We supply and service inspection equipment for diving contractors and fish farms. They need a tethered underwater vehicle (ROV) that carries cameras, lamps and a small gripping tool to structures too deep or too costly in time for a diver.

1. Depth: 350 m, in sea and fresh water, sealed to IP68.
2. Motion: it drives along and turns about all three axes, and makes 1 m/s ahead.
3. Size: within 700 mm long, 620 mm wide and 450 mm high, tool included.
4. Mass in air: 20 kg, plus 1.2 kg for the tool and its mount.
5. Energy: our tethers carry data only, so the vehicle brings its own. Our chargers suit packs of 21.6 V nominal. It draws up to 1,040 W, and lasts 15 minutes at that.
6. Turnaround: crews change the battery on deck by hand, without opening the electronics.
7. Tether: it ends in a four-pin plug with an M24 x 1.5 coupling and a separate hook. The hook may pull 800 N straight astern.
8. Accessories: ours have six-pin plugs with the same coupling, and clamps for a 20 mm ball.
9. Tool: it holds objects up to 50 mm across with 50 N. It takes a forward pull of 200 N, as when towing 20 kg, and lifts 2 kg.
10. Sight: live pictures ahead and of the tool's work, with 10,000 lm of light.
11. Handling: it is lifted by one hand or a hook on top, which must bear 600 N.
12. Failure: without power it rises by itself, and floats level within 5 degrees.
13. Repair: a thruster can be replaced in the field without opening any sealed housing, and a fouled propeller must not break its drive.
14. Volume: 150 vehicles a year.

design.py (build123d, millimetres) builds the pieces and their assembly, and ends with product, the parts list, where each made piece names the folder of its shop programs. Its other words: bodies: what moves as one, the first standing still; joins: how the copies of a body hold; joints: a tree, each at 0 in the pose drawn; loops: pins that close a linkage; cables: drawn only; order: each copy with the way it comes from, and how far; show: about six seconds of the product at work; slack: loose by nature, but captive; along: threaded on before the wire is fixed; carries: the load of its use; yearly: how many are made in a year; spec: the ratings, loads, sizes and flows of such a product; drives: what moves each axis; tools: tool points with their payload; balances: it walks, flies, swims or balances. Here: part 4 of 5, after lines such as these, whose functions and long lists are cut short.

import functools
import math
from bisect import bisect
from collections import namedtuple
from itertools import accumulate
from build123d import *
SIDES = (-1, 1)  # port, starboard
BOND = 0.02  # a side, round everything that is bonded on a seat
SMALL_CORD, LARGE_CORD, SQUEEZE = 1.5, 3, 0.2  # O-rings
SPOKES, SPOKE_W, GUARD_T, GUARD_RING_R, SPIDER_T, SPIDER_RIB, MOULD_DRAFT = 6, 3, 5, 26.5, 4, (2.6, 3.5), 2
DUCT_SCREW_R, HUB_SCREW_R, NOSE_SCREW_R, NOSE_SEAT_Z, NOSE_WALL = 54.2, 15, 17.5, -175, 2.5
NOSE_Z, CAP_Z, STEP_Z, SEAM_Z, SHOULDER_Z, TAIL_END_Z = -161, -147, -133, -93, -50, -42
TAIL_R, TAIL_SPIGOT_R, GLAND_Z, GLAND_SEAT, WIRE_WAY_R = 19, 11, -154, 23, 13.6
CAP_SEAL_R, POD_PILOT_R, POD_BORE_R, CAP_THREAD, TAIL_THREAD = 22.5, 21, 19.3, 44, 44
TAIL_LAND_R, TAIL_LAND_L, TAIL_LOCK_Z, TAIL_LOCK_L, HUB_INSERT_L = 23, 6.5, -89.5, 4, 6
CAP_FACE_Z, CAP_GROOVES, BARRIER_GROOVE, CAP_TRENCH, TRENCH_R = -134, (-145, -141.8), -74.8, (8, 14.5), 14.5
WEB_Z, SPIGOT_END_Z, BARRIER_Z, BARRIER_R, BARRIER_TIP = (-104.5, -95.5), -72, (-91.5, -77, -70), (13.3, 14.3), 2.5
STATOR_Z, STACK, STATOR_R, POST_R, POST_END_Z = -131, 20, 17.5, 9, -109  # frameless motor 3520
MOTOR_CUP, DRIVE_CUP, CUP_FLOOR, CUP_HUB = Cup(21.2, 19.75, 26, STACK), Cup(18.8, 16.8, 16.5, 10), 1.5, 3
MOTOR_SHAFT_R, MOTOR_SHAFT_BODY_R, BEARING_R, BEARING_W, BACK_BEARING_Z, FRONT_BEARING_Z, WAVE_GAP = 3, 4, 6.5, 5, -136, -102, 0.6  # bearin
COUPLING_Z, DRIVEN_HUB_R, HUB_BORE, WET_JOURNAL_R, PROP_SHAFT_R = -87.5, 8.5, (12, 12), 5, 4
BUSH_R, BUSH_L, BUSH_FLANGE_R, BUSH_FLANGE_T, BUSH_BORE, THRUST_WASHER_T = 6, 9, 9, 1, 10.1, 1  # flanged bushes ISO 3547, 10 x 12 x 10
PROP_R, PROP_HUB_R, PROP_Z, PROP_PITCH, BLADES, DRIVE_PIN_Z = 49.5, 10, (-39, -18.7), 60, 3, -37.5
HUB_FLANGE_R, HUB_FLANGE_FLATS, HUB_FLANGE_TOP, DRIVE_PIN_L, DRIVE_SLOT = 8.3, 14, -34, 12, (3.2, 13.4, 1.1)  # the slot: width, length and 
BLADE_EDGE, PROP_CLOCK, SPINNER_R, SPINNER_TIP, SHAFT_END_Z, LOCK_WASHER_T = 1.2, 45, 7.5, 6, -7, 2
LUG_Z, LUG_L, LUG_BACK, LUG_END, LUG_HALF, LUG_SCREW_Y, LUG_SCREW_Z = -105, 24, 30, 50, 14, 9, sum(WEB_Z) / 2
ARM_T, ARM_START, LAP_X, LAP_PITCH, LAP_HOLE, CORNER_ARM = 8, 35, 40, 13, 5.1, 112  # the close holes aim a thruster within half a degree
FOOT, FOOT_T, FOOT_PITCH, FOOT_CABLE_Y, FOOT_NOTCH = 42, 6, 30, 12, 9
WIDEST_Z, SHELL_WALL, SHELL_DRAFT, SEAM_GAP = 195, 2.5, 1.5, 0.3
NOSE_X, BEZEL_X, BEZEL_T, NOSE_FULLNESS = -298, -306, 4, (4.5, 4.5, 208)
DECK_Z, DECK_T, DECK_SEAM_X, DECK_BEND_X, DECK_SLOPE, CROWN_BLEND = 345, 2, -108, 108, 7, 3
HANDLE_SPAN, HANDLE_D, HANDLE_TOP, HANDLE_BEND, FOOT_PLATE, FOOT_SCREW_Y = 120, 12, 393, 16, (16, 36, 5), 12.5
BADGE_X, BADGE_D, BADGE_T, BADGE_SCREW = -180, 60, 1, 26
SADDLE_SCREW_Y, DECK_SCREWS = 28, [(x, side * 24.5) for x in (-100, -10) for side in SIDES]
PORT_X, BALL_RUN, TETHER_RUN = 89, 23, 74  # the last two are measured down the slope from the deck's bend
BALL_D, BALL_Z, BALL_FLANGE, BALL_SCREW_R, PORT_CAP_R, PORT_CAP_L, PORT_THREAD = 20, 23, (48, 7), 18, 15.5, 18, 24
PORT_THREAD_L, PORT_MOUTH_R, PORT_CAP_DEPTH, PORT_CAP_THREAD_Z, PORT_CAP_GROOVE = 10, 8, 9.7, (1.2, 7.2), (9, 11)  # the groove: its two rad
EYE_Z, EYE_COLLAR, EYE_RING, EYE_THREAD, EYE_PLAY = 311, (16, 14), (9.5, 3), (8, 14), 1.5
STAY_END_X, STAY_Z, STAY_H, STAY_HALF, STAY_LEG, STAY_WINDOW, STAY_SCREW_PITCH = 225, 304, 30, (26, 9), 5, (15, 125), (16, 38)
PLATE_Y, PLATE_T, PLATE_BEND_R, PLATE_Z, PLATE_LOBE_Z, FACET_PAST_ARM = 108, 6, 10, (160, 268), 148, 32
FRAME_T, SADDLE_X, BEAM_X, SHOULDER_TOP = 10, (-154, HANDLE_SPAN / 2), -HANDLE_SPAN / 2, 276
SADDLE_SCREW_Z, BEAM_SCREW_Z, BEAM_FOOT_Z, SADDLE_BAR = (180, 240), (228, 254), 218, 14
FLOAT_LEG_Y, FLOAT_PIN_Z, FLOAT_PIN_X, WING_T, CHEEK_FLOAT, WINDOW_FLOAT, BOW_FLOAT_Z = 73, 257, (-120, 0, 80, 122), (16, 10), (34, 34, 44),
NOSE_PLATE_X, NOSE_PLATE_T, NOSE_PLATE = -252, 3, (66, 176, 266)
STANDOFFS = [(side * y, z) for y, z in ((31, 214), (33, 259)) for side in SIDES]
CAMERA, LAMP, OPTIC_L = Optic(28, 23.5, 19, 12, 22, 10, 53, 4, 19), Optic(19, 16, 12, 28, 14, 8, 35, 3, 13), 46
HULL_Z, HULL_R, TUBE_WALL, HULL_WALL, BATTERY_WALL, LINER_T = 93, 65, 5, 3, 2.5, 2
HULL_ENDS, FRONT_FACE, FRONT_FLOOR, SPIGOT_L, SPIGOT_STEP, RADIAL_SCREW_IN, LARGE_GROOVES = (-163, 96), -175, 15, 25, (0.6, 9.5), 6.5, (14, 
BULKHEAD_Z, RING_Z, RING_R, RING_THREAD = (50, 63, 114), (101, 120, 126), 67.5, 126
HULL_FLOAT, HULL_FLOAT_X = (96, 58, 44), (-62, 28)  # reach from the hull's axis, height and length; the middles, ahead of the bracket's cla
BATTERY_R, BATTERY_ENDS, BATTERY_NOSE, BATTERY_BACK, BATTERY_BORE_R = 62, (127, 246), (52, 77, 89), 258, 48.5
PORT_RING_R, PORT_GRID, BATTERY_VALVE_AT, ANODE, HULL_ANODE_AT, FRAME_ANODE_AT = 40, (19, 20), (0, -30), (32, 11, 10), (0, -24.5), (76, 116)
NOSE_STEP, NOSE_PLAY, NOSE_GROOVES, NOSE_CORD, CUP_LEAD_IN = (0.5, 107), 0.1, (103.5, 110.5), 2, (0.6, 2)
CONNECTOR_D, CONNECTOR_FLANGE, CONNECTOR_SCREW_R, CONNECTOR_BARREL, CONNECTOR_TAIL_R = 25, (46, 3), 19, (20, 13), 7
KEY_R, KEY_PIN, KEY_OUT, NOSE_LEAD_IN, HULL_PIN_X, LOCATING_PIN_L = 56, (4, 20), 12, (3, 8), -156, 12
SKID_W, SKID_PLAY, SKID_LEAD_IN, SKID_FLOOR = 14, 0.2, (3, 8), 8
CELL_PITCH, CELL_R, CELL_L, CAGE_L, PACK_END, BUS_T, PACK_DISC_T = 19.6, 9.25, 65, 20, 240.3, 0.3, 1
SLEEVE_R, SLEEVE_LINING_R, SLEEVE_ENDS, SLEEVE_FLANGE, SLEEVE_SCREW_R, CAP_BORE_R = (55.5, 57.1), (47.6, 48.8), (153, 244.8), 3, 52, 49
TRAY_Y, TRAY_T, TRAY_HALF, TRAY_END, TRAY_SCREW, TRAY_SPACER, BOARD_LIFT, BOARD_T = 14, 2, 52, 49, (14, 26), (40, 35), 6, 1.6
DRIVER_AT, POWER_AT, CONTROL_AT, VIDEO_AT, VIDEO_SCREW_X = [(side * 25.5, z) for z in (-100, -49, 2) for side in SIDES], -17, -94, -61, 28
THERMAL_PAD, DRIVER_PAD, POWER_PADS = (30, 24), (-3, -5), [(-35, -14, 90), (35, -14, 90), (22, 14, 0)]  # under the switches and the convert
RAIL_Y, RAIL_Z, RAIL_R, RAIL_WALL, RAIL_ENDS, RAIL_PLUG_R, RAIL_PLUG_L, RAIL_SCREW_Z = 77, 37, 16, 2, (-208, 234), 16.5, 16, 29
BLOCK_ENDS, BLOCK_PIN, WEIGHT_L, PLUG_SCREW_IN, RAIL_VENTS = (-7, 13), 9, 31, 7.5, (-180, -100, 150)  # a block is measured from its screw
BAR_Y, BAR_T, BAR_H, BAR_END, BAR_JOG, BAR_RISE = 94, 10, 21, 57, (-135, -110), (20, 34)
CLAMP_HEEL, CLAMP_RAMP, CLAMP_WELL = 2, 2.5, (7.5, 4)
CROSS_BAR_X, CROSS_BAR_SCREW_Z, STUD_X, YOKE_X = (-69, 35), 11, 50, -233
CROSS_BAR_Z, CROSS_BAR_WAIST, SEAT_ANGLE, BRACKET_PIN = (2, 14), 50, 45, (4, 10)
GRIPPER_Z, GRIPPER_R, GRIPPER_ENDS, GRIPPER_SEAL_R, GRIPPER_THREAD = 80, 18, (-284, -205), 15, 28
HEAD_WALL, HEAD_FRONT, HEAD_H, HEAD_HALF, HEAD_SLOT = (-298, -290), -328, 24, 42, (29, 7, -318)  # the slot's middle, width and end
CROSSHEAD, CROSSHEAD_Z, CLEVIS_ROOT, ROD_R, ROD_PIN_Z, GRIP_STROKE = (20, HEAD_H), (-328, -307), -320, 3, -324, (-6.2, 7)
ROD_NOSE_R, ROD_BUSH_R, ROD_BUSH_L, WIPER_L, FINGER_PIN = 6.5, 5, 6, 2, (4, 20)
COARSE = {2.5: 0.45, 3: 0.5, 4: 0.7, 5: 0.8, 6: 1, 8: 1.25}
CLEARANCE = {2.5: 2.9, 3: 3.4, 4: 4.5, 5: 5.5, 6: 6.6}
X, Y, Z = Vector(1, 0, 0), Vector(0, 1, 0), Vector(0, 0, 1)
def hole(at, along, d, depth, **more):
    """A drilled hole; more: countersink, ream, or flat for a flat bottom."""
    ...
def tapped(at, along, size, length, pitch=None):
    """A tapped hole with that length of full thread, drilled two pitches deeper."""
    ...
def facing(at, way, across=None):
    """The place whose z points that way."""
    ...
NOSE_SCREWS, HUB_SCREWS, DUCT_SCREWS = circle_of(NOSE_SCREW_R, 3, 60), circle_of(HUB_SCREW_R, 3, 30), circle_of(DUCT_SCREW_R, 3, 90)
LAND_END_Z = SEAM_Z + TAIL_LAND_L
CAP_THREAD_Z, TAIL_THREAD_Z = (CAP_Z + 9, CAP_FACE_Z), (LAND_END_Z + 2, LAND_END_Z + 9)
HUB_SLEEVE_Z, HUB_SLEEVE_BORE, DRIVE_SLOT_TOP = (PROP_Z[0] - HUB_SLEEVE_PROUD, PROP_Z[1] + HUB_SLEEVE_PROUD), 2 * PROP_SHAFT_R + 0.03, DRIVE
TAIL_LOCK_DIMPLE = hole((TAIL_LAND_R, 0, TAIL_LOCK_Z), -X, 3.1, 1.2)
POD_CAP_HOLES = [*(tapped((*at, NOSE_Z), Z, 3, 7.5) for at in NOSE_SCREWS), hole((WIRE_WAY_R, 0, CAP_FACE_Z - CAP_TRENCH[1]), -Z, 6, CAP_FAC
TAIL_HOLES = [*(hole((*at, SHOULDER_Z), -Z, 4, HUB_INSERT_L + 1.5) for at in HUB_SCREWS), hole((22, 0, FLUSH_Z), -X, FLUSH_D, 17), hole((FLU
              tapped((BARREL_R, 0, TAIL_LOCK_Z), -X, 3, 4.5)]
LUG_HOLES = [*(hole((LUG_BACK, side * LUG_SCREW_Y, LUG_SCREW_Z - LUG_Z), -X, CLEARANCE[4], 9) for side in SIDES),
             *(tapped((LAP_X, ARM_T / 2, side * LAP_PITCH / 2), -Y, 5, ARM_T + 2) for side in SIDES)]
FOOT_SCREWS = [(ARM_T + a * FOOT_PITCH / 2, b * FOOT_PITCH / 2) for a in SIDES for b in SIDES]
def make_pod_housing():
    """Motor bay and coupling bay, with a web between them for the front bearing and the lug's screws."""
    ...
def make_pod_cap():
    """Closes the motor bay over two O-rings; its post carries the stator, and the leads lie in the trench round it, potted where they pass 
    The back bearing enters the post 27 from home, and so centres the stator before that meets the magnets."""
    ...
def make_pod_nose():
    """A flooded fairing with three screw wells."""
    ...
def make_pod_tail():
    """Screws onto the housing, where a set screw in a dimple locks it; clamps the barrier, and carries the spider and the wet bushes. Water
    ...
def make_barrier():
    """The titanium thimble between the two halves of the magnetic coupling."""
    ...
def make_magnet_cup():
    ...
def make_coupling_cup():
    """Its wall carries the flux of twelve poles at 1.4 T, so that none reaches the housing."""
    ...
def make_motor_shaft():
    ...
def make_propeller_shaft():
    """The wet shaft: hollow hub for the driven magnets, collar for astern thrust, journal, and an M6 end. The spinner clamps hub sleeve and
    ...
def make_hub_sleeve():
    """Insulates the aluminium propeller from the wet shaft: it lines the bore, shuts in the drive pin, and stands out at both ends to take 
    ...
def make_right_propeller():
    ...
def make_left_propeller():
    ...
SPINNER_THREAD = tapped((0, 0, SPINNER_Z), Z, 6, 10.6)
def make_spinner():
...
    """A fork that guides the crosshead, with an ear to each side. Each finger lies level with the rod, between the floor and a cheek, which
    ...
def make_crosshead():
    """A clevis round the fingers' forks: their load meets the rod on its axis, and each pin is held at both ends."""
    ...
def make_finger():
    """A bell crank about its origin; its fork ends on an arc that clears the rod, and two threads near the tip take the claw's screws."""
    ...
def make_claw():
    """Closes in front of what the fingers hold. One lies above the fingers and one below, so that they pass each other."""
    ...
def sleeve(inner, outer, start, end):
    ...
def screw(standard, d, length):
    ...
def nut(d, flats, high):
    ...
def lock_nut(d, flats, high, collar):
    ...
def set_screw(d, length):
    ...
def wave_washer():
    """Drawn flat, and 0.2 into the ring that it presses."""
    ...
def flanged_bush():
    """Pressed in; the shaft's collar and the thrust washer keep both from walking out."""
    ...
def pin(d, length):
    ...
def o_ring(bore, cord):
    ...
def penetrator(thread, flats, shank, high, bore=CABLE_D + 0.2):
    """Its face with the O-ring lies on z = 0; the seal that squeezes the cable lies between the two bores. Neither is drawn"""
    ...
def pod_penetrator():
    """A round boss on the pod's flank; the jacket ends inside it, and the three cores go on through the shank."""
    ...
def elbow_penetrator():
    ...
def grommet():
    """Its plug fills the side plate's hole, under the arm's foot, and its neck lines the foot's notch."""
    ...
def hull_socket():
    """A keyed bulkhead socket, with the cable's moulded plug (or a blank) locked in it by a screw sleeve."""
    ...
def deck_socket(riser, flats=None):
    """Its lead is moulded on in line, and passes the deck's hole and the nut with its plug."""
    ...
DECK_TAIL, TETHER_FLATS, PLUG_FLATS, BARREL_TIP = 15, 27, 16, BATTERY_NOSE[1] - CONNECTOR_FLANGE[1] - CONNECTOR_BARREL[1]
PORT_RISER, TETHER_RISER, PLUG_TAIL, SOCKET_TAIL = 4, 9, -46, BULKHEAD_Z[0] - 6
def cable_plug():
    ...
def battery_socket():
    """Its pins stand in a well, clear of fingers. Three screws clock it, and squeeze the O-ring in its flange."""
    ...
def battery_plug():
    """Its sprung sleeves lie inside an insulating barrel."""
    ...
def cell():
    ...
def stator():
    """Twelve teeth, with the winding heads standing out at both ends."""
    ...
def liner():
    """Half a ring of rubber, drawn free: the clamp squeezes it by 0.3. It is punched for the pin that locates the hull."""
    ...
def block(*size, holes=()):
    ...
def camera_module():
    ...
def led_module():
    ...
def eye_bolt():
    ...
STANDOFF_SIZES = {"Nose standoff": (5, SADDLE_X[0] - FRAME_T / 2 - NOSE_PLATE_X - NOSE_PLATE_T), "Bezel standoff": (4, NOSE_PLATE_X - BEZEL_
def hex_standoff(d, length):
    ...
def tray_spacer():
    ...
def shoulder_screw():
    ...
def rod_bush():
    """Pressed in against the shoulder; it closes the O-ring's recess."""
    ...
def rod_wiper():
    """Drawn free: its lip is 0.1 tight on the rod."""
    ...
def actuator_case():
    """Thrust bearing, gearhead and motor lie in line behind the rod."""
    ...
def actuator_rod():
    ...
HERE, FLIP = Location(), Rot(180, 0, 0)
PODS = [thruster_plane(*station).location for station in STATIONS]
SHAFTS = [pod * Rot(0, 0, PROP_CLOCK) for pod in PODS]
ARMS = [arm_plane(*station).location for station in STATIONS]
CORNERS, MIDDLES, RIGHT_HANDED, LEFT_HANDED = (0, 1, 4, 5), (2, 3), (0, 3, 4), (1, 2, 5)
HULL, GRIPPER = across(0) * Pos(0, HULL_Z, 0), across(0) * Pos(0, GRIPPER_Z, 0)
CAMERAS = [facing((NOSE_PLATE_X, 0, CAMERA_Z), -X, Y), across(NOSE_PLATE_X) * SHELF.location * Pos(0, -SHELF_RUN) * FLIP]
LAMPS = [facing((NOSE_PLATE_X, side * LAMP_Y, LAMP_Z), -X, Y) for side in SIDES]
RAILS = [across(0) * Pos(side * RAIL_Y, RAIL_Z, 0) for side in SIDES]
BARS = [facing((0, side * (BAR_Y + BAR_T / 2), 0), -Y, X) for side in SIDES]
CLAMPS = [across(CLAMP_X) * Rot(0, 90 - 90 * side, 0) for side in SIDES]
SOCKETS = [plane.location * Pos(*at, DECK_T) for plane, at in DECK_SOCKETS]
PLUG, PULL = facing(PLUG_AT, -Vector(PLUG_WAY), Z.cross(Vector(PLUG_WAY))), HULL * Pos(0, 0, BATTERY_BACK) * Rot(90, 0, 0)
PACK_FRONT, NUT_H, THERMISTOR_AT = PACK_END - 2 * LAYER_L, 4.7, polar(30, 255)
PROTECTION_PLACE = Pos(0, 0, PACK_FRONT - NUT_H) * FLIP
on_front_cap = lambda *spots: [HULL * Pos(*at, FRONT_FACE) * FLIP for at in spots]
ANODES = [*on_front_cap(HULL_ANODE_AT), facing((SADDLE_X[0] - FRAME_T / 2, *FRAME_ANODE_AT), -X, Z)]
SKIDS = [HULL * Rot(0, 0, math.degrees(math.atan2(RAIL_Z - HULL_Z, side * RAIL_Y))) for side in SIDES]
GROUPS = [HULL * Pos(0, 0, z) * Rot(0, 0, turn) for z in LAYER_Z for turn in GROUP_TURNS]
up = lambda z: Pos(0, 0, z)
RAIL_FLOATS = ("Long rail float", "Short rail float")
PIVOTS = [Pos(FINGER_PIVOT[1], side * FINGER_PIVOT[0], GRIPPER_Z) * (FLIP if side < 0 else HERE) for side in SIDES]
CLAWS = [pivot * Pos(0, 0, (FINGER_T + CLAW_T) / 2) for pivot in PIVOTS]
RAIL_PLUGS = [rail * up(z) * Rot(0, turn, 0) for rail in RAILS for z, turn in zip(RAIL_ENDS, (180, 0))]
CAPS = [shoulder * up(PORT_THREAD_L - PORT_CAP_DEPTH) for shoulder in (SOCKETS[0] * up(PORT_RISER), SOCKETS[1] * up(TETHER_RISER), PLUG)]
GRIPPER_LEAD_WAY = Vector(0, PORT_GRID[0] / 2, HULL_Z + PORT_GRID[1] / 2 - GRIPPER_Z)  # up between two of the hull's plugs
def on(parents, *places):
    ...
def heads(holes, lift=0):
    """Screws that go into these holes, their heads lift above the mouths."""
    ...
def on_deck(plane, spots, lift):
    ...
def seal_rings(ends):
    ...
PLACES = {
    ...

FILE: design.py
    "Tail lock screw": on(PODS, facing((TAIL_LAND_R - TAIL_LOCK_DIMPLE["depth"] + TAIL_LOCK_L - 0.2, 0, TAIL_LOCK_Z), X)),
    "Hub insert": on(PODS, *heads(TAIL_HOLES[:3])),
    "Rotor magnets": on(PODS, up(STATOR_Z)),
    "Driving magnets": on(PODS, up(COUPLING_Z)),
    "Driven magnets": on(PODS, up(COUPLING_Z)),
    "Bearing outer ring": on(PODS, up(BACK_BEARING_Z), up(FRONT_BEARING_Z)),
    "Bearing inner ring": on(PODS, up(BACK_BEARING_Z), up(FRONT_BEARING_Z)),
    "Bush": on(PODS, up(BARRIER_Z[2]) * FLIP, up(TAIL_END_Z)),
    "Pod O-ring": on(PODS, *map(up, CAP_GROOVES)),
    "Barrier O-ring": on(PODS, up(BARRIER_GROOVE)),
    "Drive pin": on(SHAFTS, facing((0, -DRIVE_PIN_L / 2, DRIVE_PIN_Z), Y)),
    "Right propeller": [SHAFTS[k] for k in RIGHT_HANDED],
    "Left propeller": [SHAFTS[k] for k in LEFT_HANDED],
    "Pod penetrator": on(PODS, facing((GLAND_SEAT, 0, GLAND_Z), X)),
    "Pod lug": on(PODS, up(LUG_Z)),
    "Lug screw": on(on(PODS, up(LUG_Z)), *heads(LUG_HOLES[:2])),
    "Nose screw": on(PODS, *heads(POD_CAP_HOLES[:3], NOSE_Z - NOSE_SEAT_Z)),
    "Hub screw": on(PODS, *heads(TAIL_HOLES[:3], SPIDER_T)),
    "Duct screw": on(PODS, *(Pos(*at, SHOULDER_Z) * FLIP for at in DUCT_SCREWS)),
    "Corner arm": [ARMS[k] for k in CORNERS],
    "Middle arm": [ARMS[k] for k in MIDDLES],
    "Lap screw": on(ARMS, *heads(arm_holes(0)[-2:])),
    "Foot screw": [place * facing((ARM_LENGTH[station] - FOOT_T, *at), -X) for place, (station, _) in zip(ARMS, STATIONS) for at in FOOT_SCREWS],

    **{name: [HERE] for name in ("Port plate", "Starboard plate", "Nose float", "Front float", "Middle float", "Rear float", "Port shell", "Starboard shell",
                                 "Bezel", "Front top housing", "Rear top housing", "Front deck", "Rear deck")},
    **{name: [facing((0, side * PLATE_Y, 0), -Y, X)] for name, side in zip(WINGS, SIDES)},
    "Bow float": on([up(sum(BOW_FLOAT_Z) / 2)], FLIP, HERE),
    "Window float": [facing((SADDLE_X[0], 0, STANDOFFS[0][1] + way * (SADDLE_BAR + WINDOW_FLOAT[1]) / 2), Y, X) for way in SIDES],
    "Cheek float": [facing((NOSE_PLATE_X - CHEEK_FLOAT[2] / 2, y - side * CHEEK_OFFSET[0], z - CHEEK_OFFSET[1]), X * side, Y * side) for side, (y, z) in zip(SIDES, BEZEL_POSTS)],
    "Front saddle": [across(SADDLE_X[0])],
    "Rear saddle": [across(SADDLE_X[1])],
    "Deck beam": [across(BEAM_X)],
    "Cradle": [across(x) for x in SADDLE_X],
    "Liner": on([HULL * up(x) for x in SADDLE_X], HERE, Rot(0, 0, 180)),

    "Frame screw": [facing((x, side * PLATE_Y, z), Y * side) for side in SIDES for x, z in FRAME_SCREWS],
    "Float screw": [facing((x, side * PLATE_Y, FLOAT_PIN_Z), Y * side) for side in SIDES for x in FLOAT_PIN_X],
    "Rail": RAILS,
    "Grommet": [arm * facing((ARM_LENGTH[station], ARM_T + FOOT_CABLE_Y, 0), -X) for arm, (station, _) in zip(ARMS, STATIONS)],
    "Rail plug": RAIL_PLUGS,
    "Rail plug screw": on(RAILS, *heads(PLUG_SCREW_HOLES)),
    "Trim weight": on(RAIL_PLUGS, up(-RAIL_SEAT_L - WEIGHT_L / 2)),
    "Weight screw": on(RAIL_PLUGS, up(-RAIL_SEAT_L - WEIGHT_L) * FLIP),
    **{name: on(RAILS, up(sum(room) / 2)) for name, room in zip(RAIL_FLOATS, RAIL_ROOMS)},
    "Clamp block": on(RAILS, *(Pos(0, RAIL_PLAY, x) for x in SADDLE_X)),
    "Clamp screw": [Pos(x, side * RAIL_Y, RAIL_SCREW_Z) * FLIP for side in SIDES for x in SADDLE_X],
    "Nose standoff": [facing((SADDLE_X[0] - FRAME_T / 2, *at), -X) for at in STANDOFFS],
    "Nose plate": [across(NOSE_PLATE_X)],
    "Nose plate screw": [facing((NOSE_PLATE_X, *at), -X) for at in STANDOFFS],
    "Tether stay": [facing((STAY_END_X - STAY_L, 0, STAY_Z), X, Z)],
    "Stay screw": [facing((SADDLE_X[1] - FRAME_T / 2 + 0.25, y, STAY_Z + z), -X) for z, y in STAY_SCREWS],
    "Tether eye": [facing((STAY_END_X, 0, EYE_Z), X, Z)],
    "Shell screw": [facing(*seat) * up(WELL_FLOOR) for side in SIDES for seat in shell_screws(side)],
    "Bezel standoff": [facing((NOSE_PLATE_X, *at), -X) for at in BEZEL_POSTS],
    "Standoff nut": [facing((NOSE_PLATE_X + NOSE_PLATE_T, *at), X, Z) for at in BEZEL_POSTS],
    "Bezel screw": [facing((BEZEL_X, *at), -X) for at in BEZEL_POSTS],
    "Deck insert": on_deck(FLAT, [at for at, size in DECK_INSERTS if size == 4], 0),
    "Small insert": on_deck(FLAT, [at for at, size in DECK_INSERTS if size == 3], 0),
    "Deck screw": on_deck(FLAT, SADDLE_SCREWS + DECK_SCREWS, DECK_T),
    "Badge": on_deck(FLAT, [(BADGE_X, 0)], DECK_T),
    "Badge screw": on_deck(FLAT, [(BADGE_X + side * BADGE_SCREW, 0) for side in SIDES], DECK_T + BADGE_T),
    "Handle": [up(HANDLE_Z)],
    "Handle foot": on_deck(FLAT, [(side * HANDLE_SPAN / 2, 0) for side in SIDES], DECK_T + FOOT_PLATE[2] / 2),
    "Handle screw": [place * FLIP for place in on_deck(FLAT, [(side * HANDLE_SPAN / 2, 0) for side in SIDES], DECK_T)],
    "Handle foot screw": on_deck(FLAT, HANDLE_SCREWS, DECK_T + FOOT_PLATE[2]),
    "Ball mount": on_deck(SLOPE, [(BALL_RUN, 0)], DECK_T),
    "Ball O-ring": on_deck(SLOPE, [(BALL_RUN, 0)], DECK_T + BALL_Z),
    "Ball screw": on_deck(SLOPE, BALL_SCREWS, DECK_T + BALL_FLANGE[1]),
    "Ball nut": on(on_deck(SLOPE, BALL_SCREWS, -SHELL_WALL), FLIP),
    "Deck tool socket": SOCKETS[:1],
    "Tether socket": SOCKETS[1:],
    "Socket nut": on(SOCKETS, up(-DECK_T) * FLIP),
    "Tool port cap": CAPS[:1],
    "Tether port cap": CAPS[1:2],
    "Cap O-ring": on(CAPS, up(PORT_CAP_DEPTH + PORT_CAP_GROOVE_DEPTH / 2)),
    "Lead plug": [PLUG],
    "Plug cap": CAPS[2:],

    "Camera housing": CAMERAS,
    "Camera ring": CAMERAS,
    "Camera module": CAMERAS,
    "Camera window": on(CAMERAS, up(OPTIC_L - CAMERA.glass_t)),
    "Camera O-ring": on(CAMERAS, up(OPTIC_L - CAMERA.glass_t / 2)),
    "Module screw": on(CAMERAS, *(Pos(*at, CAMERA.floor + 2) for at in MODULE_SCREWS)),
    "Camera screw": on(CAMERAS, *heads(optic_holes(CAMERA)[:2], NOSE_PLATE_T)),
    "Lamp housing": LAMPS,
    "Lamp ring": LAMPS,
    "LED module": LAMPS,
    "Lamp window": on(LAMPS, up(OPTIC_L - LAMP.glass_t)),
    "Lamp O-ring": on(LAMPS, up(OPTIC_L - LAMP.glass_t / 2)),
    "Lamp screw": on(LAMPS, *heads(optic_holes(LAMP), NOSE_PLATE_T)),
    "Optic penetrator": on([CAMERAS[0], *LAMPS], FLIP),
    "Elbow penetrator": [CAMERAS[1] * facing((0, 0, 0), -Z, Y), facing((GRIPPER_ENDS[1], 0, GRIPPER_Z), X, GRIPPER_LEAD_WAY)],

    **{name: [HULL] for name in ("Main tube", "Front cap", "Bulkhead", "Locking ring", "Battery tube", "Battery lid", "Battery cap", "Battery socket", "Battery plug", "Pack sleeve", "Upper tray")},
    "Lower tray": [HULL * Rot(0, 0, 180)],
    "Hull float": on([HULL], *(up(x) * Rot(0, 0, turn) for x in HULL_FLOAT_X for turn in (0, 180))),
    "Hull O-ring": seal_rings(HULL_ENDS),
    "Battery O-ring": seal_rings(BATTERY_ENDS),
    "Drag O-ring": [HULL * up(DRAG_RING_Z)],
    "Inner nose O-ring": [HULL * up(NOSE_GROOVES[0])],
    "Outer nose O-ring": [HULL * up(NOSE_GROOVES[1])],
    "Connector screw": on([HULL], *heads(SOCKET_SCREW_HOLES + PLUG_FLANGE_HOLES, CONNECTOR_FLANGE[1])),
    "Sleeve screw": on([HULL], *heads(SLEEVE_SCREW_HOLES, SLEEVE_FLANGE)),
    "Tube screw": on([HULL], *(facing(*seat) for r, ends in ((HULL_R, HULL_ENDS), (BATTERY_R, BATTERY_ENDS)) for seat in radial_seats(r, ends))),
    "Thruster socket": on_front_cap(*THRUSTER_PORTS),
    "Camera socket": on_front_cap(*CAMERA_PORTS),
    "Tool socket": on_front_cap(*TOOL_PORTS),
    "Depth sensor": on_front_cap(DEPTH_PORT),
    "Relief valve": [*on_front_cap(VALVE_PORT), HULL * Pos(*BATTERY_VALVE_AT, BATTERY_BACK)],
    "Anode": ANODES,
    "Anode screw": on(ANODES, up(ANODE[2])),
    "Locating pin": [*(Pos(x + BLOCK_PIN, side * RAIL_Y, RAIL_Z - RAIL_R + 0.2) for side in SIDES for x in SADDLE_X), Pos(HULL_PIN_X, 0, HULL_Z + HULL_R - 3)],
    "Battery key": [HULL * Pos(0, KEY_R, BULKHEAD_Z[2] + KEY_OUT - KEY_PIN[1])],
    "Battery skid": SKIDS,
    "Skid screw": on(SKIDS, *(facing((BATTERY_R + SKID_FLOOR, 0, z), X) for z in SKID_SCREW_Z)),
    "Tray screw": on([HULL], *heads(TRAY_SCREW_HOLES, TRAY_T)),
    "Tray spacer": [HULL * facing((side * TRAY_SPACER[0], 0, TRAY_SPACER[1]), Y) for side in SIDES],
    "Spacer screw": [HULL * facing((side * TRAY_SPACER[0], way * (TRAY_Y + TRAY_T), TRAY_SPACER[1]), Y * way) for way in SIDES for side in SIDES],
    "Board standoff": on(on([HULL], *BOARD_POSTS[1], *BOARD_POSTS[-1]), up(-BOARD_LIFT - TRAY_T)),
    "Board screw": on(on([HULL], *BOARD_POSTS[1], *BOARD_POSTS[-1]), up(BOARD_T)),
    "Driver board": on([HULL], *DRIVER_PLACES),
    "Thermal pad": on(on([HULL], *on(DRIVER_PLACES, Pos(*DRIVER_PAD)), *(POWER_PLACE * Pos(x, y) * Rot(0, 0, turn) for x, y, turn in POWER_PADS)), up(-BOARD_LIFT)),
    "Power board": [HULL * POWER_PLACE],
    "Control board": [HULL * CONTROL_PLACE],
    "Video module": [HULL * facing((0, TRAY_Y, VIDEO_AT), -Y, X)],
    "Video screw": on([HULL], *heads(tray_holes(1)[-2:])),
    "Cell cage": on([HULL], *map(up, LAYER_Z)),
    "Cell": [group * Pos(*at) * (FLIP if k % 3 == 1 else HERE) * up(-CELL_L / 2) for k, group in enumerate(GROUPS) for at in GROUP_CELLS],
    "Bus plate": [GROUPS[0] * up(-LAYER_L / 2), GROUPS[5] * up(CELL_L / 2)],
    "Bridge plate": [GROUPS[1] * up(-LAYER_L / 2), GROUPS[3] * up(CELL_L / 2)],
    "Tab plate": on(GROUPS[:3], up(CELL_L / 2)) + on(GROUPS[3:], up(-LAYER_L / 2)),
    "Pack insulator": [HULL * up(BATTERY_ENDS[1] - PACK_DISC_T)],
    "Thermistor": [HULL * Pos(*THERMISTOR_AT, PACK_FRONT) * FLIP],
    "Tie rod": [HULL * up(BATTERY_ENDS[1] + 6)],
    "Tie nut": on([HULL], up(PACK_END), up(PACK_FRONT - NUT_H), up(PACK_FRONT - 2 * NUT_H - BOARD_T)),
    "Protection board": [HULL * PROTECTION_PLACE],
    "Battery pull": [PULL],
    "Pull screw": on([PULL], *heads(PULL_HOLES)),

    "Side bar": BARS,
    "Cross bar": [across(x) for x in CROSS_BAR_X],
    "Bracket pin": [Pos(x, side * RAIL_Y, RAIL_Z - RAIL_R + RAIL_WALL - BRACKET_PIN[1]) for x in CROSS_BAR_X for side in SIDES],
    "Bar screw": [facing((x, side * (BAR_Y + BAR_T), z), Y * side) for side in SIDES for x, z in BAR_SCREWS],
    "Tool screw": [Pos(STUD_X, side * (BAR_Y + BAR_T / 2), BAR_H) for side in SIDES],
    "Clamp plate": CLAMPS,
    "Clamp plate screw": on(CLAMPS, *heads(CLAMP_WELLS, -CLAMP_WELL[1])),
    "Yoke": [across(YOKE_X)],
    "Yoke screw": on(BARS, *heads([YOKE_SCREW_HOLE])),
    "Gripper strap": [GRIPPER * up(YOKE_X)],
    "Strap screw": on([GRIPPER * up(YOKE_X)], *heads(STRAP_HOLES)),
    **{name: [GRIPPER] for name in ("Gripper tube", "Gripper cap", "Gripper head", "Crosshead", "Actuator", "Actuator rod")},
    "Gripper O-ring": [GRIPPER * up(GRIPPER_ENDS[0] + 2.2)],
    "Rod O-ring": [GRIPPER * up(HEAD_WALL[1] + 1)],
    "Rod bush": [GRIPPER * up(HEAD_WALL[1] - ROD_BUSH_L)],
    "Rod wiper": [GRIPPER * up(HEAD_WALL[0])],
    "Head screw": on([GRIPPER], *heads(GRIPPER_CAP_HOLES, HEAD_WALL_T)),
    "Finger": PIVOTS,
    "Claw": CLAWS,
    "Claw screw": on(CLAWS, *heads(CLAW_HOLES)),
    "Pivot screw": on([GRIPPER], *heads(PIVOT_THREADS)),
    "Finger pin": on([GRIPPER], *heads(CROSSHEAD_HOLES[2:], -(CROSSHEAD[1] + FINGER_PIN[1]) / 2)),
    "Rod pin": on([GRIPPER], *heads(CROSSHEAD_HOLES[1:2], -18)),
}

# A4 stainless throughout; threadlocker on every thread that runs in metal and stays shut in service
SCREWS = {
    "Lug screw": ("ISO4762", 4, 16), "Nose screw": ("ISO4762", 3, 20), "Hub screw": ("ISO4762", 3, 10), "Duct screw": ("TAPPING", 2.2, 9.5),
    "Lap screw": ("ISO4762", 5, 16), "Foot screw": ("ISO4762", 5, 12), "Frame screw": ("ISO7380", 5, 16), "Float screw": ("ISO7380", 5, 30),
    "Clamp screw": ("ISO4762", 5, 80), "Nose plate screw": ("ISO4762", 5, 12), "Stay screw": ("ISO10642", 6, 20), "Shell screw": ("ISO7380", 3, 8),
    "Bezel screw": ("ISO7380", 4, 10), "Deck screw": ("ISO4762", 4, 10), "Badge screw": ("ISO7380", 3, 8), "Handle screw": ("ISO10642", 6, 16),
    "Handle foot screw": ("ISO4762", 4, 16), "Ball screw": ("ISO10642", 3, 16), "Module screw": ("ISO4762", 2.5, 8), "Camera screw": ("ISO4762", 4, 10),
    "Lamp screw": ("ISO4762", 3, 10), "Tube screw": ("ISO10642", 4, 8), "Tray screw": ("ISO4762", 4, 8), "Board screw": ("ISO7380", 3, 8),
    "Video screw": ("ISO7380", 3, 8), "Pull screw": ("ISO4762", 5, 16), "Bar screw": ("ISO10642", 5, 20), "Tool screw": ("ISO7380", 5, 8),
    "Clamp plate screw": ("ISO4762", 4, 16), "Strap screw": ("ISO4762", 4, 16), "Head screw": ("ISO7380", 3, 14), "Connector screw": ("ISO7380", 3, 8), "Sleeve screw": ("ISO7380", 3, 8),
    "Rail plug screw": ("ISO10642", 3, 10), "Weight screw": ("ISO10642", 5, 40), "Spacer screw": ("ISO7380", 3, 8),
    "Claw screw": ("ISO7380", 3, 8), "Yoke screw": ("ISO7380", 5, 25), "Skid screw": ("ISO7380", 4, 16), "Anode screw": ("ISO4762", 4, 16)}
O_RINGS = {"Pod O-ring": (42.5, SMALL_CORD), "Barrier O-ring": (36, SMALL_CORD), "Hull O-ring": (116, LARGE_CORD), "Battery O-ring": (110, LARGE_CORD), "Camera O-ring": (43.5, SMALL_CORD),
           "Lamp O-ring": (27.5, SMALL_CORD), "Gripper O-ring": (27.5, SMALL_CORD), "Rod O-ring": (6, SMALL_CORD), "Ball O-ring": (15, LARGE_CORD),
           "Drag O-ring": (118, SMALL_CORD), "Inner nose O-ring": (101, NOSE_CORD), "Outer nose O-ring": (102, NOSE_CORD), "Cap O-ring": (17.5, SMALL_CORD)}
TIE_ROD_L, VIDEO_MODULE = 155, (70, 56, 14)
VIDEO_HOLES = [tapped((side * VIDEO_SCREW_X, 0, 0), Z, 3, 8) for side in SIDES]


def copies(name, shape):
    return [place * shape for place in PLACES[name]]


def screws(name):
    return copies(name, screw(*SCREWS[name]))


def o_rings(name):
    return copies(name, o_ring(*O_RINGS[name]))


if __name__ == "__main__":
    assembly = Compound(children=[
        *copies("Pod housing", make_pod_housing()),  # Pod housing
        *copies("Pod cap", make_pod_cap()),  # Pod cap
        *copies("Pod nose", make_pod_nose()),  # Pod nose
        *copies("Pod tail", make_pod_tail()),  # Pod tail
        *copies("Barrier", make_barrier()),  # Barrier
        *copies("Motor shaft", make_motor_shaft()),  # Motor shaft
        *copies("Duct", make_duct()),  # Duct
        *copies("Spider", make_spider()),  # Spider
        *copies("Spinner", make_spinner()),  # Spinner
        *copies("Stator", stator()),  # Stator
        *copies("Lock washer", sleeve(3.25, 5.4, 0, LOCK_WASHER_T)),  # Lock washer
        *copies("Propeller shaft", make_propeller_shaft()),  # Propeller shaft
        *copies("Magnet cup", make_magnet_cup()),  # Magnet cup
        *copies("Coupling cup", make_coupling_cup()),  # Coupling cup
        *copies("Rotor magnets", sleeve(STATOR_R + 0.3, MOTOR_CUP.bore - BOND, 0, STACK)),  # Rotor magnets
        *copies("Driving magnets", sleeve(BARRIER_R[1] + 0.5, DRIVE_CUP.bore - BOND, 0, DRIVE_CUP.magnets)),  # Driving magnets
        *copies("Driven magnets", sleeve(DRIVEN_HUB_R + BOND, BARRIER_R[0] - 0.5, 0, DRIVE_CUP.magnets)),  # Driven magnets
        *copies("Wave washer", wave_washer()),  # Wave washer
        *copies("Thrust washer", sleeve(PROP_SHAFT_R + 0.03, BUSH_FLANGE_R, 0, THRUST_WASHER_T)),  # Thrust washer
        *copies("Tail lock screw", set_screw(3, TAIL_LOCK_L)),  # Tail lock screw
        *copies("Hub insert", sleeve(1.5, 2, -HUB_INSERT_L, 0)),  # Hub insert
        *copies("Bearing outer ring", sleeve(4.2, BEARING_R, 0, BEARING_W)),  # Bearing outer ring
        *copies("Bearing inner ring", sleeve(MOTOR_SHAFT_R, 4.1, 0, BEARING_W)),  # Bearing inner ring
        *copies("Bush", flanged_bush()),  # Bush
        *o_rings("Pod O-ring"),  # Pod O-ring
        *o_rings("Barrier O-ring"),  # Barrier O-ring
        *copies("Drive pin", pin(3, DRIVE_PIN_L)),  # Drive pin
        *copies("Hub sleeve", make_hub_sleeve()),  # Hub sleeve
        *copies("Right propeller", make_right_propeller()),  # Right propeller
        *copies("Left propeller", make_left_propeller()),  # Left propeller
        *copies("Pod penetrator", pod_penetrator()),  # Pod penetrator
        *copies("Pod lug", make_pod_lug()),  # Pod lug
        *screws("Lug screw"),  # Lug screw
        *screws("Nose screw"),  # Nose screw
        *screws("Hub screw"),  # Hub screw
        *screws("Duct screw"),  # Duct screw
        *copies("Corner arm", make_corner_arm()),  # Corner arm
        *copies("Middle arm", make_middle_arm()),  # Middle arm
        *screws("Lap screw"),  # Lap screw
        *screws("Foot screw"),  # Foot screw
        *copies("Port plate", make_port_plate()),  # Port plate
        *copies("Starboard plate", make_starboard_plate()),  # Starboard plate
        *copies("Nose float", make_nose_float()),  # Nose float
        *copies("Front float", make_front_float()),  # Front float
        *copies("Middle float", make_middle_float()),  # Middle float
        *copies("Rear float", make_rear_float()),  # Rear float
        *copies("Port shell", make_port_shell()),  # Port shell
        *copies("Starboard shell", make_starboard_shell()),  # Starboard shell
        *copies("Bezel", make_bezel()),  # Bezel
        *copies("Front top housing", make_front_top_housing()),  # Front top housing
        *copies("Rear top housing", make_rear_top_housing()),  # Rear top housing
        *copies("Front deck", make_front_deck()),  # Front deck
        *copies("Rear deck", make_rear_deck()),  # Rear deck
        *copies("Port wing float", make_port_wing_float()),  # Port wing float
        *copies("Starboard wing float", make_starboard_wing_float()),  # Starboard wing float
        *copies("Bow float", make_bow_float()),  # Bow float
        *copies("Window float", make_window_float()),  # Window float
        *copies("Hull float", make_hull_float()),  # Hull float
        *copies("Cheek float", make_cheek_float()),  # Cheek float
        *copies("Front saddle", make_front_saddle()),  # Front saddle
        *copies("Rear saddle", make_rear_saddle()),  # Rear saddle
        *copies("Deck beam", make_deck_beam()),  # Deck beam

        *copies("Cradle", make_cradle()),  # Cradle
        *copies("Liner", liner()),  # Liner
        *screws("Frame screw"),  # Frame screw
        *screws("Float screw"),  # Float screw
        *copies("Rail", make_rail()),  # Rail
        *copies("Grommet", grommet()),  # Grommet
        *copies("Rail plug", make_rail_plug()),  # Rail plug
        *screws("Rail plug screw"),  # Rail plug screw
        *copies("Trim weight", make_trim_weight()),  # Trim weight
        *screws("Weight screw"),  # Weight screw
        *copies("Long rail float", make_long_rail_float()),  # Long rail float
        *copies("Short rail float", make_short_rail_float()),  # Short rail float
        *copies("Clamp block", make_clamp_block()),  # Clamp block
        *screws("Clamp screw"),  # Clamp screw
        *copies("Nose standoff", hex_standoff(*STANDOFF_SIZES["Nose standoff"])),  # Nose standoff
        *copies("Nose plate", make_nose_plate()),  # Nose plate
        *screws("Nose plate screw"),  # Nose plate screw
        *copies("Tether stay", make_tether_stay()),  # Tether stay
        *screws("Stay screw"),  # Stay screw
        *copies("Tether eye", eye_bolt()),  # Tether eye
        *screws("Shell screw"),  # Shell screw
        *copies("Bezel standoff", hex_standoff(*STANDOFF_SIZES["Bezel standoff"])),  # Bezel standoff
        *copies("Standoff nut", nut(4, 7, 3.2)),  # Standoff nut
        *screws("Bezel screw"),  # Bezel screw
        *copies("Deck insert", sleeve(2, 2.5, -6, 0)),  # Deck insert
        *copies("Small insert", sleeve(1.5, 2, -4, 0)),  # Small insert
        *screws("Deck screw"),  # Deck screw
        *copies("Badge", make_badge()),  # Badge
        *screws("Badge screw"),  # Badge screw
        *copies("Handle", make_handle()),  # Handle
        *copies("Handle foot", make_handle_foot()),  # Handle foot
        *screws("Handle screw"),  # Handle screw
        *screws("Handle foot screw"),  # Handle foot screw
        *copies("Ball mount", make_ball_mount()),  # Ball mount
        *o_rings("Ball O-ring"),  # Ball O-ring
        *screws("Ball screw"),  # Ball screw
        *copies("Ball nut", lock_nut(3, 5.5, 2.4, 1.6)),  # Ball nut
        *copies("Deck tool socket", deck_socket(PORT_RISER)),  # Deck tool socket
        *copies("Tether socket", deck_socket(TETHER_RISER, TETHER_FLATS)),  # Tether socket
        *copies("Socket nut", nut(16, 24, 8)),  # Socket nut
        *copies("Tool port cap", make_port_cap()),  # Tool port cap
        *copies("Tether port cap", make_port_cap()),  # Tether port cap
        *o_rings("Cap O-ring"),  # Cap O-ring
        *copies("Lead plug", cable_plug()),  # Lead plug
        *copies("Plug cap", make_plug_cap()),  # Plug cap
        *copies("Camera housing", make_camera_housing()),  # Camera housing
        *copies("Camera ring", make_camera_ring()),  # Camera ring
        *copies("Camera module", camera_module()),  # Camera module
        *copies("Camera window", sleeve(0, CAMERA.glass_r, 0, CAMERA.glass_t)),  # Camera window
        *o_rings("Camera O-ring"),  # Camera O-ring
        *screws("Module screw"),  # Module screw
        *screws("Camera screw"),  # Camera screw
        *copies("Lamp housing", make_lamp_housing()),  # Lamp housing
        *copies("Lamp ring", make_lamp_ring()),  # Lamp ring
        *copies("LED module", led_module()),  # LED module
        *copies("Lamp window", sleeve(0, LAMP.glass_r, 0, LAMP.glass_t)),  # Lamp window
        *o_rings("Lamp O-ring"),  # Lamp O-ring
        *screws("Lamp screw"),  # Lamp screw
        *copies("Optic penetrator", penetrator(8, 10.5, 6, 11)),  # Optic penetrator
        *copies("Elbow penetrator", elbow_penetrator()),  # Elbow penetrator
        *copies("Main tube", make_main_tube()),  # Main tube
        *copies("Front cap", make_front_cap()),  # Front cap
        *copies("Bulkhead", make_bulkhead()),  # Bulkhead
        *copies("Locking ring", make_locking_ring()),  # Locking ring
        *copies("Battery tube", make_battery_tube()),  # Battery tube
        *copies("Battery lid", make_battery_lid()),  # Battery lid
        *copies("Battery cap", make_battery_cap()),  # Battery cap
        *copies("Battery socket", battery_socket()),  # Battery socket
        *copies("Battery plug", battery_plug()),  # Battery plug
        *copies("Upper tray", make_upper_tray()),  # Upper tray
        *copies("Lower tray", make_lower_tray()),  # Lower tray
        *o_rings("Hull O-ring"),  # Hull O-ring
        *o_rings("Battery O-ring"),  # Battery O-ring
        *o_rings("Drag O-ring"),  # Drag O-ring
        *o_rings("Inner nose O-ring"),  # Inner nose O-ring
        *o_rings("Outer nose O-ring"),  # Outer nose O-ring
        *screws("Connector screw"),  # Connector screw
        *screws("Tube screw"),  # Tube screw
        *copies("Thruster socket", hull_socket()),  # Thruster socket
        *copies("Camera socket", hull_socket()),  # Camera socket
        *copies("Tool socket", hull_socket()),  # Tool socket
        *copies("Depth sensor", penetrator(10, 14, 12, 10, 0)),  # Depth sensor
        *copies("Relief valve", penetrator(10, 14, 12, 14, 0)),  # Relief valve
        *copies("Anode", block(*ANODE, holes=[hole((0, 0, 0), Z, CLEARANCE[4], ANODE[2] + 1)])),  # Anode
        *screws("Anode screw"),  # Anode screw
        *copies("Locating pin", pin(3, LOCATING_PIN_L)),  # Locating pin
        *copies("Battery key", pin(*KEY_PIN)),  # Battery key
        *copies("Battery skid", make_battery_skid()),  # Battery skid
        *screws("Skid screw"),  # Skid screw
        *screws("Tray screw"),  # Tray screw
        *copies("Tray spacer", tray_spacer()),  # Tray spacer
        *screws("Spacer screw"),  # Spacer screw
        *copies("Board standoff", sleeve(1.5, 2.1, 0, TRAY_T + BOARD_LIFT)),  # Board standoff
        *screws("Board screw"),  # Board screw
        *copies("Driver board", make_driver_board()),  # Driver board
        *copies("Thermal pad", block(*THERMAL_PAD, BOARD_LIFT + 1)),  # Thermal pad
        *copies("Power board", make_power_board()),  # Power board
        *copies("Control board", make_control_board()),  # Control board
        *copies("Video module", block(*VIDEO_MODULE, holes=VIDEO_HOLES)),  # Video module
        *screws("Video screw"),  # Video screw
        *copies("Cell cage", make_cell_cage()),  # Cell cage
        *copies("Cell", cell()),  # Cell
        *copies("Bus plate", make_bus_plate()),  # Bus plate
        *copies("Bridge plate", make_bridge_plate()),  # Bridge plate
        *copies("Tab plate", make_tab_plate()),  # Tab plate
        *copies("Pack insulator", make_pack_insulator()),  # Pack insulator
        *copies("Pack sleeve", make_pack_sleeve()),  # Pack sleeve
        *screws("Sleeve screw"),  # Sleeve screw
        *copies("Thermistor", block(6, 4, 1.5)),  # Thermistor
        *copies("Tie rod", sleeve(0, 2.5, -TIE_ROD_L, 0)),  # Tie rod
        *copies("Tie nut", nut(5, 8, NUT_H)),  # Tie nut
        *copies("Protection board", make_protection_board()),  # Protection board
        *copies("Battery pull", make_battery_pull()),  # Battery pull
        *screws("Pull screw"),  # Pull screw
        *copies("Side bar", make_side_bar()),  # Side bar
        *copies("Cross bar", make_cross_bar()),  # Cross bar
        *copies("Bracket pin", pin(*BRACKET_PIN)),  # Bracket pin
        *screws("Bar screw"),  # Bar screw
        *screws("Tool screw"),  # Tool screw
        *copies("Clamp plate", make_clamp_plate()),  # Clamp plate
        *screws("Clamp plate screw"),  # Clamp plate screw
        *copies("Yoke", make_yoke()),  # Yoke
        *screws("Yoke screw"),  # Yoke screw
        *copies("Gripper strap", make_gripper_strap()),  # Gripper strap
        *screws("Strap screw"),  # Strap screw
        *copies("Gripper tube", make_gripper_tube()),  # Gripper tube
        *copies("Gripper cap", make_gripper_cap()),  # Gripper cap
        *copies("Gripper head", make_gripper_head()),  # Gripper head
        *copies("Crosshead", make_crosshead()),  # Crosshead
        *copies("Actuator", actuator_case()),  # Actuator
        *copies("Actuator rod", actuator_rod()),  # Actuator rod
        *o_rings("Gripper O-ring"),  # Gripper O-ring
        *o_rings("Rod O-ring"),  # Rod O-ring
        *copies("Rod bush", rod_bush()),  # Rod bush
        *copies("Rod wiper", rod_wiper()),  # Rod wiper
        *screws("Head screw"),  # Head screw
        *copies("Finger", make_finger()),  # Finger
        *copies("Claw", make_claw()),  # Claw
        *screws("Claw screw"),  # Claw screw
        *copies("Pivot screw", shoulder_screw()),  # Pivot screw
        *copies("Finger pin", pin(*FINGER_PIN)),  # Finger pin
        *copies("Rod pin", pin(2.5, 16)),  # Rod pin
    ])


# ======== The product


def names(piece, which=None):
    return [f"{piece}-{k + 1}" for k in (range(len(PLACES[piece])) if which is None else which)]


def share(piece, k, of=6):
    """The numbers of the copies that belong to unit k of so many like units."""
    each = len(PLACES[piece]) // of
    return range(k * each, (k + 1) * each)


def numbers(vector):
    return [round(v, 4) + 0 for v in vector]


def way_of(place, local=Z):
    return numbers((place * Pos(local)).position - place.position)


def put(piece, which=None, local=Z, travel=40, **more):
    """Steps that bring copies in along one of their own axes; those that come the same way share a step."""
    steps = {}
    for k in range(len(PLACES[piece])) if which is None else which:
        steps.setdefault(tuple(way_of(PLACES[piece][k], local)), []).append(f"{piece}-{k + 1}")
    return [{"put": group, "from": list(way), "travel": travel, **more} for way, group in steps.items()]


def group(name, first, *steps):
    return [{"group": name, "steps": [{"put": [first]}, *(step for some in steps for step in some)]}]


def bring(name, way, travel):
    return [{"put": ["@" + name], "from": numbers(way), "travel": travel}]


def thread(male, d, pitch, start, end):
    return {"male": male, "d": d, "pitch": pitch, "from": [0, 0, start], "to": [0, 0, end]}


def bought(name, grams, finish, material, *threads):
    return {"bought": name, "grams": grams, "finish": finish, "material": material, **({"threads": list(threads)} if threads else {})}


def threads_in(holes):
    return [{"male": False, "d": h["tap"], "pitch": h.get("pitch") or COARSE[h["tap"]], "from": list(h["at"]), "to": numbers(Vector(h["at"]) + Vector(h["along"]) * h["tap_depth"])} for h in holes]


BLACK, GLOSS, YELLOW, MOULDED, STEEL = "#17181a anodised", "#0b0b0d paint", "#f0b400 paint", "#1a1b1d plastic", "stainless steel 316"
BAR, SHEET, PROFILE = "aluminium 6061-T6", "aluminium 5052-H32", "aluminium 6063-T6"
MADE = {
    (BAR, BLACK): ("Pod housing", "Pod cap", "Tether stay", "Clamp block", "Front saddle", "Rear saddle", "Deck beam", "Cradle", "Rail", "Handle foot", "Ball mount", "Plug cap", "Camera housing", "Camera ring",
                   "Lamp housing", "Lamp ring", "Main tube", "Front cap", "Bulkhead", "Locking ring", "Battery tube", "Battery lid", "Battery cap", "Side bar", "Cross bar", "Clamp plate",
                   "Yoke", "Gripper strap", "Gripper tube", "Gripper cap", "Gripper head", "Crosshead", "Finger", "Claw"),
    (BAR, "#b01820 anodised"): ("Battery pull",),
    (BAR, "aluminium"): ("Handle",),
    (PROFILE, BLACK): ("Pod lug", "Corner arm", "Middle arm"),
    (SHEET, BLACK): ("Port plate", "Starboard plate", "Nose plate", "Badge"),
    (SHEET, "#3a3b3f anodised"): ("Front deck", "Rear deck"),
    (SHEET, "aluminium"): ("Upper tray", "Lower tray"),
    ("aluminium A356", "#9a7a4a paint"): ("Right propeller", "Left propeller"),
    (STEEL, STEEL): ("Spinner", "Trim weight"),
    ("stainless steel 420", "stainless steel 420"): ("Motor shaft",),
    ("free-cutting steel 11SMnPb30", "zinc steel"): ("Magnet cup", "Coupling cup"),
    ("titanium grade 2", "titanium grade 2"): ("Barrier", "Propeller shaft"),
    ("steel DC01", "nickel"): ("Bus plate", "Bridge plate", "Tab plate"),
    ("acetal (POM)", MOULDED): ("Rail plug", "Pod tail"),
    ("G10 laminate", MOULDED): ("Hub sleeve",),  # black rolled rod
    ("PA6-GF30", MOULDED): ("Pod nose", "Duct", "Spider"),
    ("PC-ABS", GLOSS): ("Port shell", "Starboard shell", "Bezel"),
    ("PC-ABS", YELLOW): ("Front top housing", "Rear top housing"),
    ("ABS V0", "light grey plastic"): ("Cell cage",),
    ("PA12", MOULDED): ("Battery skid", "Pack sleeve"),
    ("PET", "white plastic"): ("Pack insulator",),
    ("foam", MOULDED): (*FLOATS, *RAIL_FLOATS, "Cheek float", "Window float", "Hull float"),  # black, rigid and closed-celled, and at 300 kg/m3 about 2 kg heavier in all than plain foam
    ("FR4", "green plastic"): ("Driver board", "Power board", "Control board", "Protection board")}
MADE_THREADS = {
    "Pod housing": [thread(False, CAP_THREAD, 1, CAP_Z + 8, CAP_FACE_Z + 0.5), thread(True, TAIL_THREAD, 1, *TAIL_THREAD_Z)],
    "Pod cap": [thread(True, CAP_THREAD, 1, *CAP_THREAD_Z)],
    "Pod tail": [thread(False, TAIL_THREAD, 1, LAND_END_Z + 0.5, TAIL_THREAD_Z[1] + 1)],
    "Propeller shaft": [thread(True, 6, 1, HUB_SLEEVE_Z[1] + 1.4, SHAFT_END_Z)],
    "Spinner": threads_in([SPINNER_THREAD]),
    "Bulkhead": [thread(True, RING_THREAD, 2, HULL_ENDS[1] + 7.5, BULKHEAD_Z[2])],
    "Locking ring": [thread(False, RING_THREAD, 2, RING_Z[0], RING_Z[1] - 4)],
    **{f"{kind} housing": [thread(True, optic.thread, 1, OPTIC_L - 7.5, OPTIC_L - 0.2)] for kind, optic in (("Camera", CAMERA), ("Lamp", LAMP))},
    **{f"{kind} ring": [thread(False, optic.thread, 1, OPTIC_L - 9, OPTIC_L - 2)] for kind, optic in (("Camera", CAMERA), ("Lamp", LAMP))},
    "Battery cap": threads_in(BATTERY_CAP_HOLES[:1]),
    **{name: [thread(False, PORT_THREAD, 1.5, *PORT_CAP_THREAD_Z)] for name in ("Tool port cap", "Tether port cap", "Plug cap")},
    "Gripper tube": [thread(False, GRIPPER_THREAD, 1, GRIPPER_ENDS[0] + 5, GRIPPER_ENDS[0] + 11)],
    "Gripper cap": [thread(True, GRIPPER_THREAD, 1, GRIPPER_ENDS[0] + 6, GRIPPER_CAP_END)]}
# At 55 N: 151 W at the propeller, 6 W of eddy loss in the barrier, 9 W in iron and bushes and 35 W in the copper make 201 W, 9.3 A; the winding runs 45 K over the water
MOTOR = "frameless brushless motor 3520, outer rotor, 24 V 250 W"
ACTUATOR = "linear actuator 12 V 7 W, 400 N at 2 mm/s, 15 mm stroke, self-locking, with end switches"
PIECES = {
    **{name: {"folder": name.lower().replace(" ", "_"), "material": material, "finish": finish, **({"threads": MADE_THREADS[name]} if name in MADE_THREADS else {})}
       for (material, finish), kinds in MADE.items() for name in kinds},
    **{name: {"folder": "port_cap", "material": BAR, "finish": finish, "threads": MADE_THREADS[name]} for name, finish in (("Tool port cap", BLACK), ("Tether port cap", "aluminium"))},
    **{name: {"bought": f"{standard} {'' if standard == 'TAPPING' else 'M'}{d}x{length}", "finish": STEEL, "material": STEEL} for name, (standard, d, length) in SCREWS.items()},
    **{name: {"bought": f"ORING {bore}x{cord}", "material": "rubber NBR", "finish": "#12a58a rubber" if name == "Ball O-ring" else "black rubber"} for name, (bore, cord) in O_RINGS.items()},
    "Bearing outer ring": {"bought": "BEARING 686"},
    "Bearing inner ring": {"bought": "BEARING 686"},
    "Drive pin": {"bought": f"ISO2338 3x{DRIVE_PIN_L}", "material": STEEL},
    "Finger pin": {"bought": f"ISO2338 {FINGER_PIN[0]}x{FINGER_PIN[1]}", "material": STEEL},
    "Bracket pin": {"bought": f"ISO2338 {BRACKET_PIN[0]}x{BRACKET_PIN[1]}", "material": STEEL},
    "Rod pin": {"bought": "ISO2338 2.5x16", "material": STEEL},
    "Deck insert": {"bought": "INSERT M4x6", "material": STEEL, "finish": STEEL},
    "Small insert": {"bought": "INSERT M3x4", "material": STEEL, "finish": STEEL},
    "Board standoff": {"bought": "STANDOFF M3x8"},
    "Socket nut": {"bought": "ISO4035 M16x1.5", "material": STEEL},
    "Tie rod": {"bought": f"ROD M5x{TIE_ROD_L}"},
    "Ball nut": {"bought": "ISO10511 M3", "material": STEEL},
    "Standoff nut": {"bought": "ISO4032 M4", "material": STEEL},
    "Lock washer": bought("wedge-lock washer pair M6, 6.5 x 10.8 x 2", 0.9, STEEL, STEEL),
    "Tray spacer": bought(f"hexagon standoff M3 x {2 * TRAY_Y}, tapped through", 1.5, "aluminium", BAR, thread(False, 3, COARSE[3], -TRAY_Y, TRAY_Y)),
    "Thermistor": bought("NTC thermistor 10 k, epoxy, with leads", 0.2, "black plastic", "PC"),
    "Tie nut": {"bought": "ISO4032 M5"},
    "Cell": bought("lithium-ion cell 18650, 3.6 V 3 Ah 10 A, sleeved steel can with an insulating ring on its plus end", 46, "#3c8f5a paint", "steel DC01"),
    "Stator": bought(MOTOR, 108, "copper", "electrical steel M270-35A"),
    "Rotor magnets": bought(MOTOR, 34, "chrome", "NdFeB"),
    "Driving magnets": bought("NdFeB ring magnet 33.6 x 29.6 x 10, twelve poles", 15, "chrome", "NdFeB"),
    "Driven magnets": bought("canned coupling rotor 25.6 x 17 x 10, twelve NdFeB poles on a steel yoke", 22, STEEL, STEEL),
    "Wave washer": bought("wave spring washer 10.6 x 12.8, 1.3 free, 12 N at 0.6", 0.1, "steel", "stainless spring steel 301") | {"flexible": True},
    "Thrust washer": bought("thrust washer 8 x 18 x 1, stainless, ground and lapped", 1.6, STEEL, STEEL),
    "Bush": bought("flanged plain bush 10 x 12 x 10, PEEK compound for use under water, PV 1.3 when dry", 0.7, MOULDED, "PEEK"),  # at 55 N its flange sees a PV of 0.8, flooded
    "Tail lock screw": {"bought": f"ISO4026 M3x{TAIL_LOCK_L}", "material": STEEL, "finish": STEEL},
    "Hub insert": {"bought": f"INSERT M3x{HUB_INSERT_L}", "material": STEEL, "finish": STEEL},
    "Pod penetrator": bought("cable penetrator M8 x 1 for 6.5 mm cable, with face O-ring, 50 bar", 6, BLACK, BAR, thread(True, 8, 1, 0, -6)),
    "Optic penetrator": bought("cable penetrator M8 x 1 for 5 mm cable, with face O-ring, 50 bar", 4, BLACK, BAR, thread(True, 8, 1, 0, -6)),
    "Elbow penetrator": bought("elbow cable penetrator M8 x 1 for 5 mm cable, with face O-ring, 50 bar", 6, BLACK, BAR, thread(True, 8, 1, 0, -6)),
    **{name: bought(f"subsea bulkhead socket M10 x 1, {pins}, 50 bar, with face O-ring and its keyed plug or blank", 12, BLACK, BAR, thread(True, 10, 1, 0, -12))
       for name, pins in (("Thruster socket", "3 pins, 20 A"), ("Camera socket", "8 pins, 1 A"), ("Tool socket", "6 pins, 3 A"))},
    "Depth sensor": bought("pressure and temperature sensor 50 bar, 3.3 V, M10 x 1 with face O-ring", 16, STEEL, STEEL, thread(True, 10, 1, 0, -12)),
    "Relief valve": bought("pressure relief valve M10 x 1 with face O-ring, opens outward at 0.7 bar, holds 50 bar from outside; its core unscrews for bleeding and the vacuum test", 9, BLACK, BAR, thread(True, 10, 1, 0, -12)),
    "Anode": bought("sacrificial zinc anode 32 x 11 x 10", 24, "zinc", "zinc"),
    "Locating pin": {"bought": f"ISO2338 3x{LOCATING_PIN_L}", "material": STEEL},
    "Battery key": {"bought": f"ISO2338 {KEY_PIN[0]}x{KEY_PIN[1]}", "material": STEEL},
    "Deck tool socket": bought("subsea panel socket M16, 6 pins, M24 coupling thread with a flat seal face 16 x 22", 24, BLACK, BAR, thread(True, 16, 1.5, 0, -11), thread(True, PORT_THREAD, 1.5, PORT_RISER, PORT_RISER + PORT_THREAD_L)),
    "Tether socket": bought("subsea tether socket M16, 4 pins, M24 coupling thread with a flat seal face 16 x 22", 40, "aluminium", BAR, thread(True, 16, 1.5, 0, -11), thread(True, PORT_THREAD, 1.5, TETHER_RISER, TETHER_RISER + PORT_THREAD_L)),
    "Lead plug": bought("subsea cable plug, 6 pins, M24 coupling thread, moulded on its lead", 35, "#202124 plastic", "PA6", thread(True, PORT_THREAD, 1.5, 0, PORT_THREAD_L)),
    "Battery socket": bought("flanged dry-mate power socket for a 25 mm hole, two 4 mm pins of 60 A and two shorter pilot pins, with face O-ring, sealed to 50 bar open-faced", 36, BLACK, BAR),
    "Battery plug": bought("flanged dry-mate power plug for a 25 mm hole, two sprung 4 mm sleeves of 60 A and two pilot sleeves, with face O-ring, sealed to 50 bar open-faced", 42, BLACK, BAR),
    "Camera module": bought("4K camera module, 1/2.3 inch, 166 degree lens, 5 V 1.5 W", 22, "black plastic", "PC"),
    "Camera window": bought("toughened glass disc 44 x 10", 38, "clear", "glass"),
    "Lamp window": bought("toughened glass disc 28 x 8", 12, "clear", "glass"),
    "LED module": bought("LED lamp module 24 V 45 W 6000 lm, with reflector, thermal cut-back and a driver whose PWM input dims it, dark while that is low or open", 9, "#fff6d8 plastic", BAR),
    "Video module": bought("two-channel 4K recorder and two-wire tether modem, 12 V 7 W", 75, "aluminium", BAR, *threads_in(VIDEO_HOLES)),
    "Thermal pad": bought("self-adhesive silicone gap pad 30 x 24 x 7, 3 W/mK", 10, "#8fb4d9 rubber", "silicone"),
    "Grommet": bought("slit push-in rubber cable bush for a 14 mm hole and 6.5 mm cable", 1, "black rubber", "rubber EPDM"),
    "Liner": bought("EPDM clamp liner 10 x 2.3", 6, "black rubber", "rubber EPDM"),
    **{name: bought(f"hexagon standoff M{d} x {length:.0f}, male-female", round(length / 7), "aluminium", BAR, thread(True, d, COARSE[d], 0, -d - 3), thread(False, d, COARSE[d], length, length - 12))
       for name, (d, length) in STANDOFF_SIZES.items()},
    "Tether eye": bought("collar eye bolt M8, stainless", 36, STEEL, STEEL, thread(True, EYE_THREAD[0], COARSE[8], 0, -EYE_THREAD[1])),
    "Pivot screw": bought("shoulder screw 4 x 12, M3, stainless", 2.4, STEEL, STEEL, thread(True, 3, 0.5, 0, -7)),
    "Rod bush": bought("plain bush 6 x 10 x 6, PEEK compound for use under water", 0.4, MOULDED, "PEEK"),
    "Rod wiper": bought("press-in rod wiper 6 x 10 x 2, NBR", 0.2, "black rubber", "rubber NBR"),
    "Actuator": bought(ACTUATOR, 80, "aluminium", BAR, thread(True, 12, 1, GRIPPER_CAP_END, GRIPPER_CAP_END - 6.5)),
    "Actuator rod": bought(ACTUATOR, 13, STEEL, STEEL)}

PROPELLERS = [f"{station} {'port' if side < 0 else 'starboard'} propeller" for station, side in STATIONS]
FINGERS = ["port finger", "starboard finger"]


def propeller_of(k):
    return ("Right propeller", [RIGHT_HANDED.index(k)]) if k in RIGHT_HANDED else ("Left propeller", [LEFT_HANDED.index(k)])


def rotating(k):
    # The motor's rotor and the wet rotor are two bodies, which the magnets couple 1 : 1 up to 1.3 N m; they are listed as one
    kinds = ("Motor shaft", "Magnet cup", "Coupling cup", "Rotor magnets", "Driving magnets", "Driven magnets", "Bearing inner ring", "Propeller shaft", "Thrust washer", "Drive pin", "Hub sleeve", "Lock washer", "Spinner")
    return [*(copy for kind in kinds for copy in names(kind, share(kind, k))), *names(*propeller_of(k))]


def thruster_joins(k):
    one, (back, front) = k + 1, (2 * k + 1, 2 * k + 2)
    return [[f"Stator-{one}", f"Pod cap-{one}", "glue"], [f"Rotor magnets-{one}", f"Magnet cup-{one}", "glue"], [f"Driving magnets-{one}", f"Coupling cup-{one}", "glue"],
            [f"Driven magnets-{one}", f"Propeller shaft-{one}", "glue"], [f"Drive pin-{one}", f"Propeller shaft-{one}", "press"],
            [*names(*propeller_of(k)), f"Hub sleeve-{one}", "glue"],  # marine epoxy, which also seals the unpainted bore and pocket
            *([f"{cup}-{one}", f"Motor shaft-{one}", "press"] for cup in ("Magnet cup", "Coupling cup")), *([f"Bearing inner ring-{n}", f"Motor shaft-{one}", "press"] for n in (back, front)),
            [f"Bearing outer ring-{front}", f"Pod housing-{one}", "glue"],
            *([copy, f"Pod tail-{one}", "press"] for kind in ("Bush", "Hub insert") for copy in names(kind, share(kind, k)))]
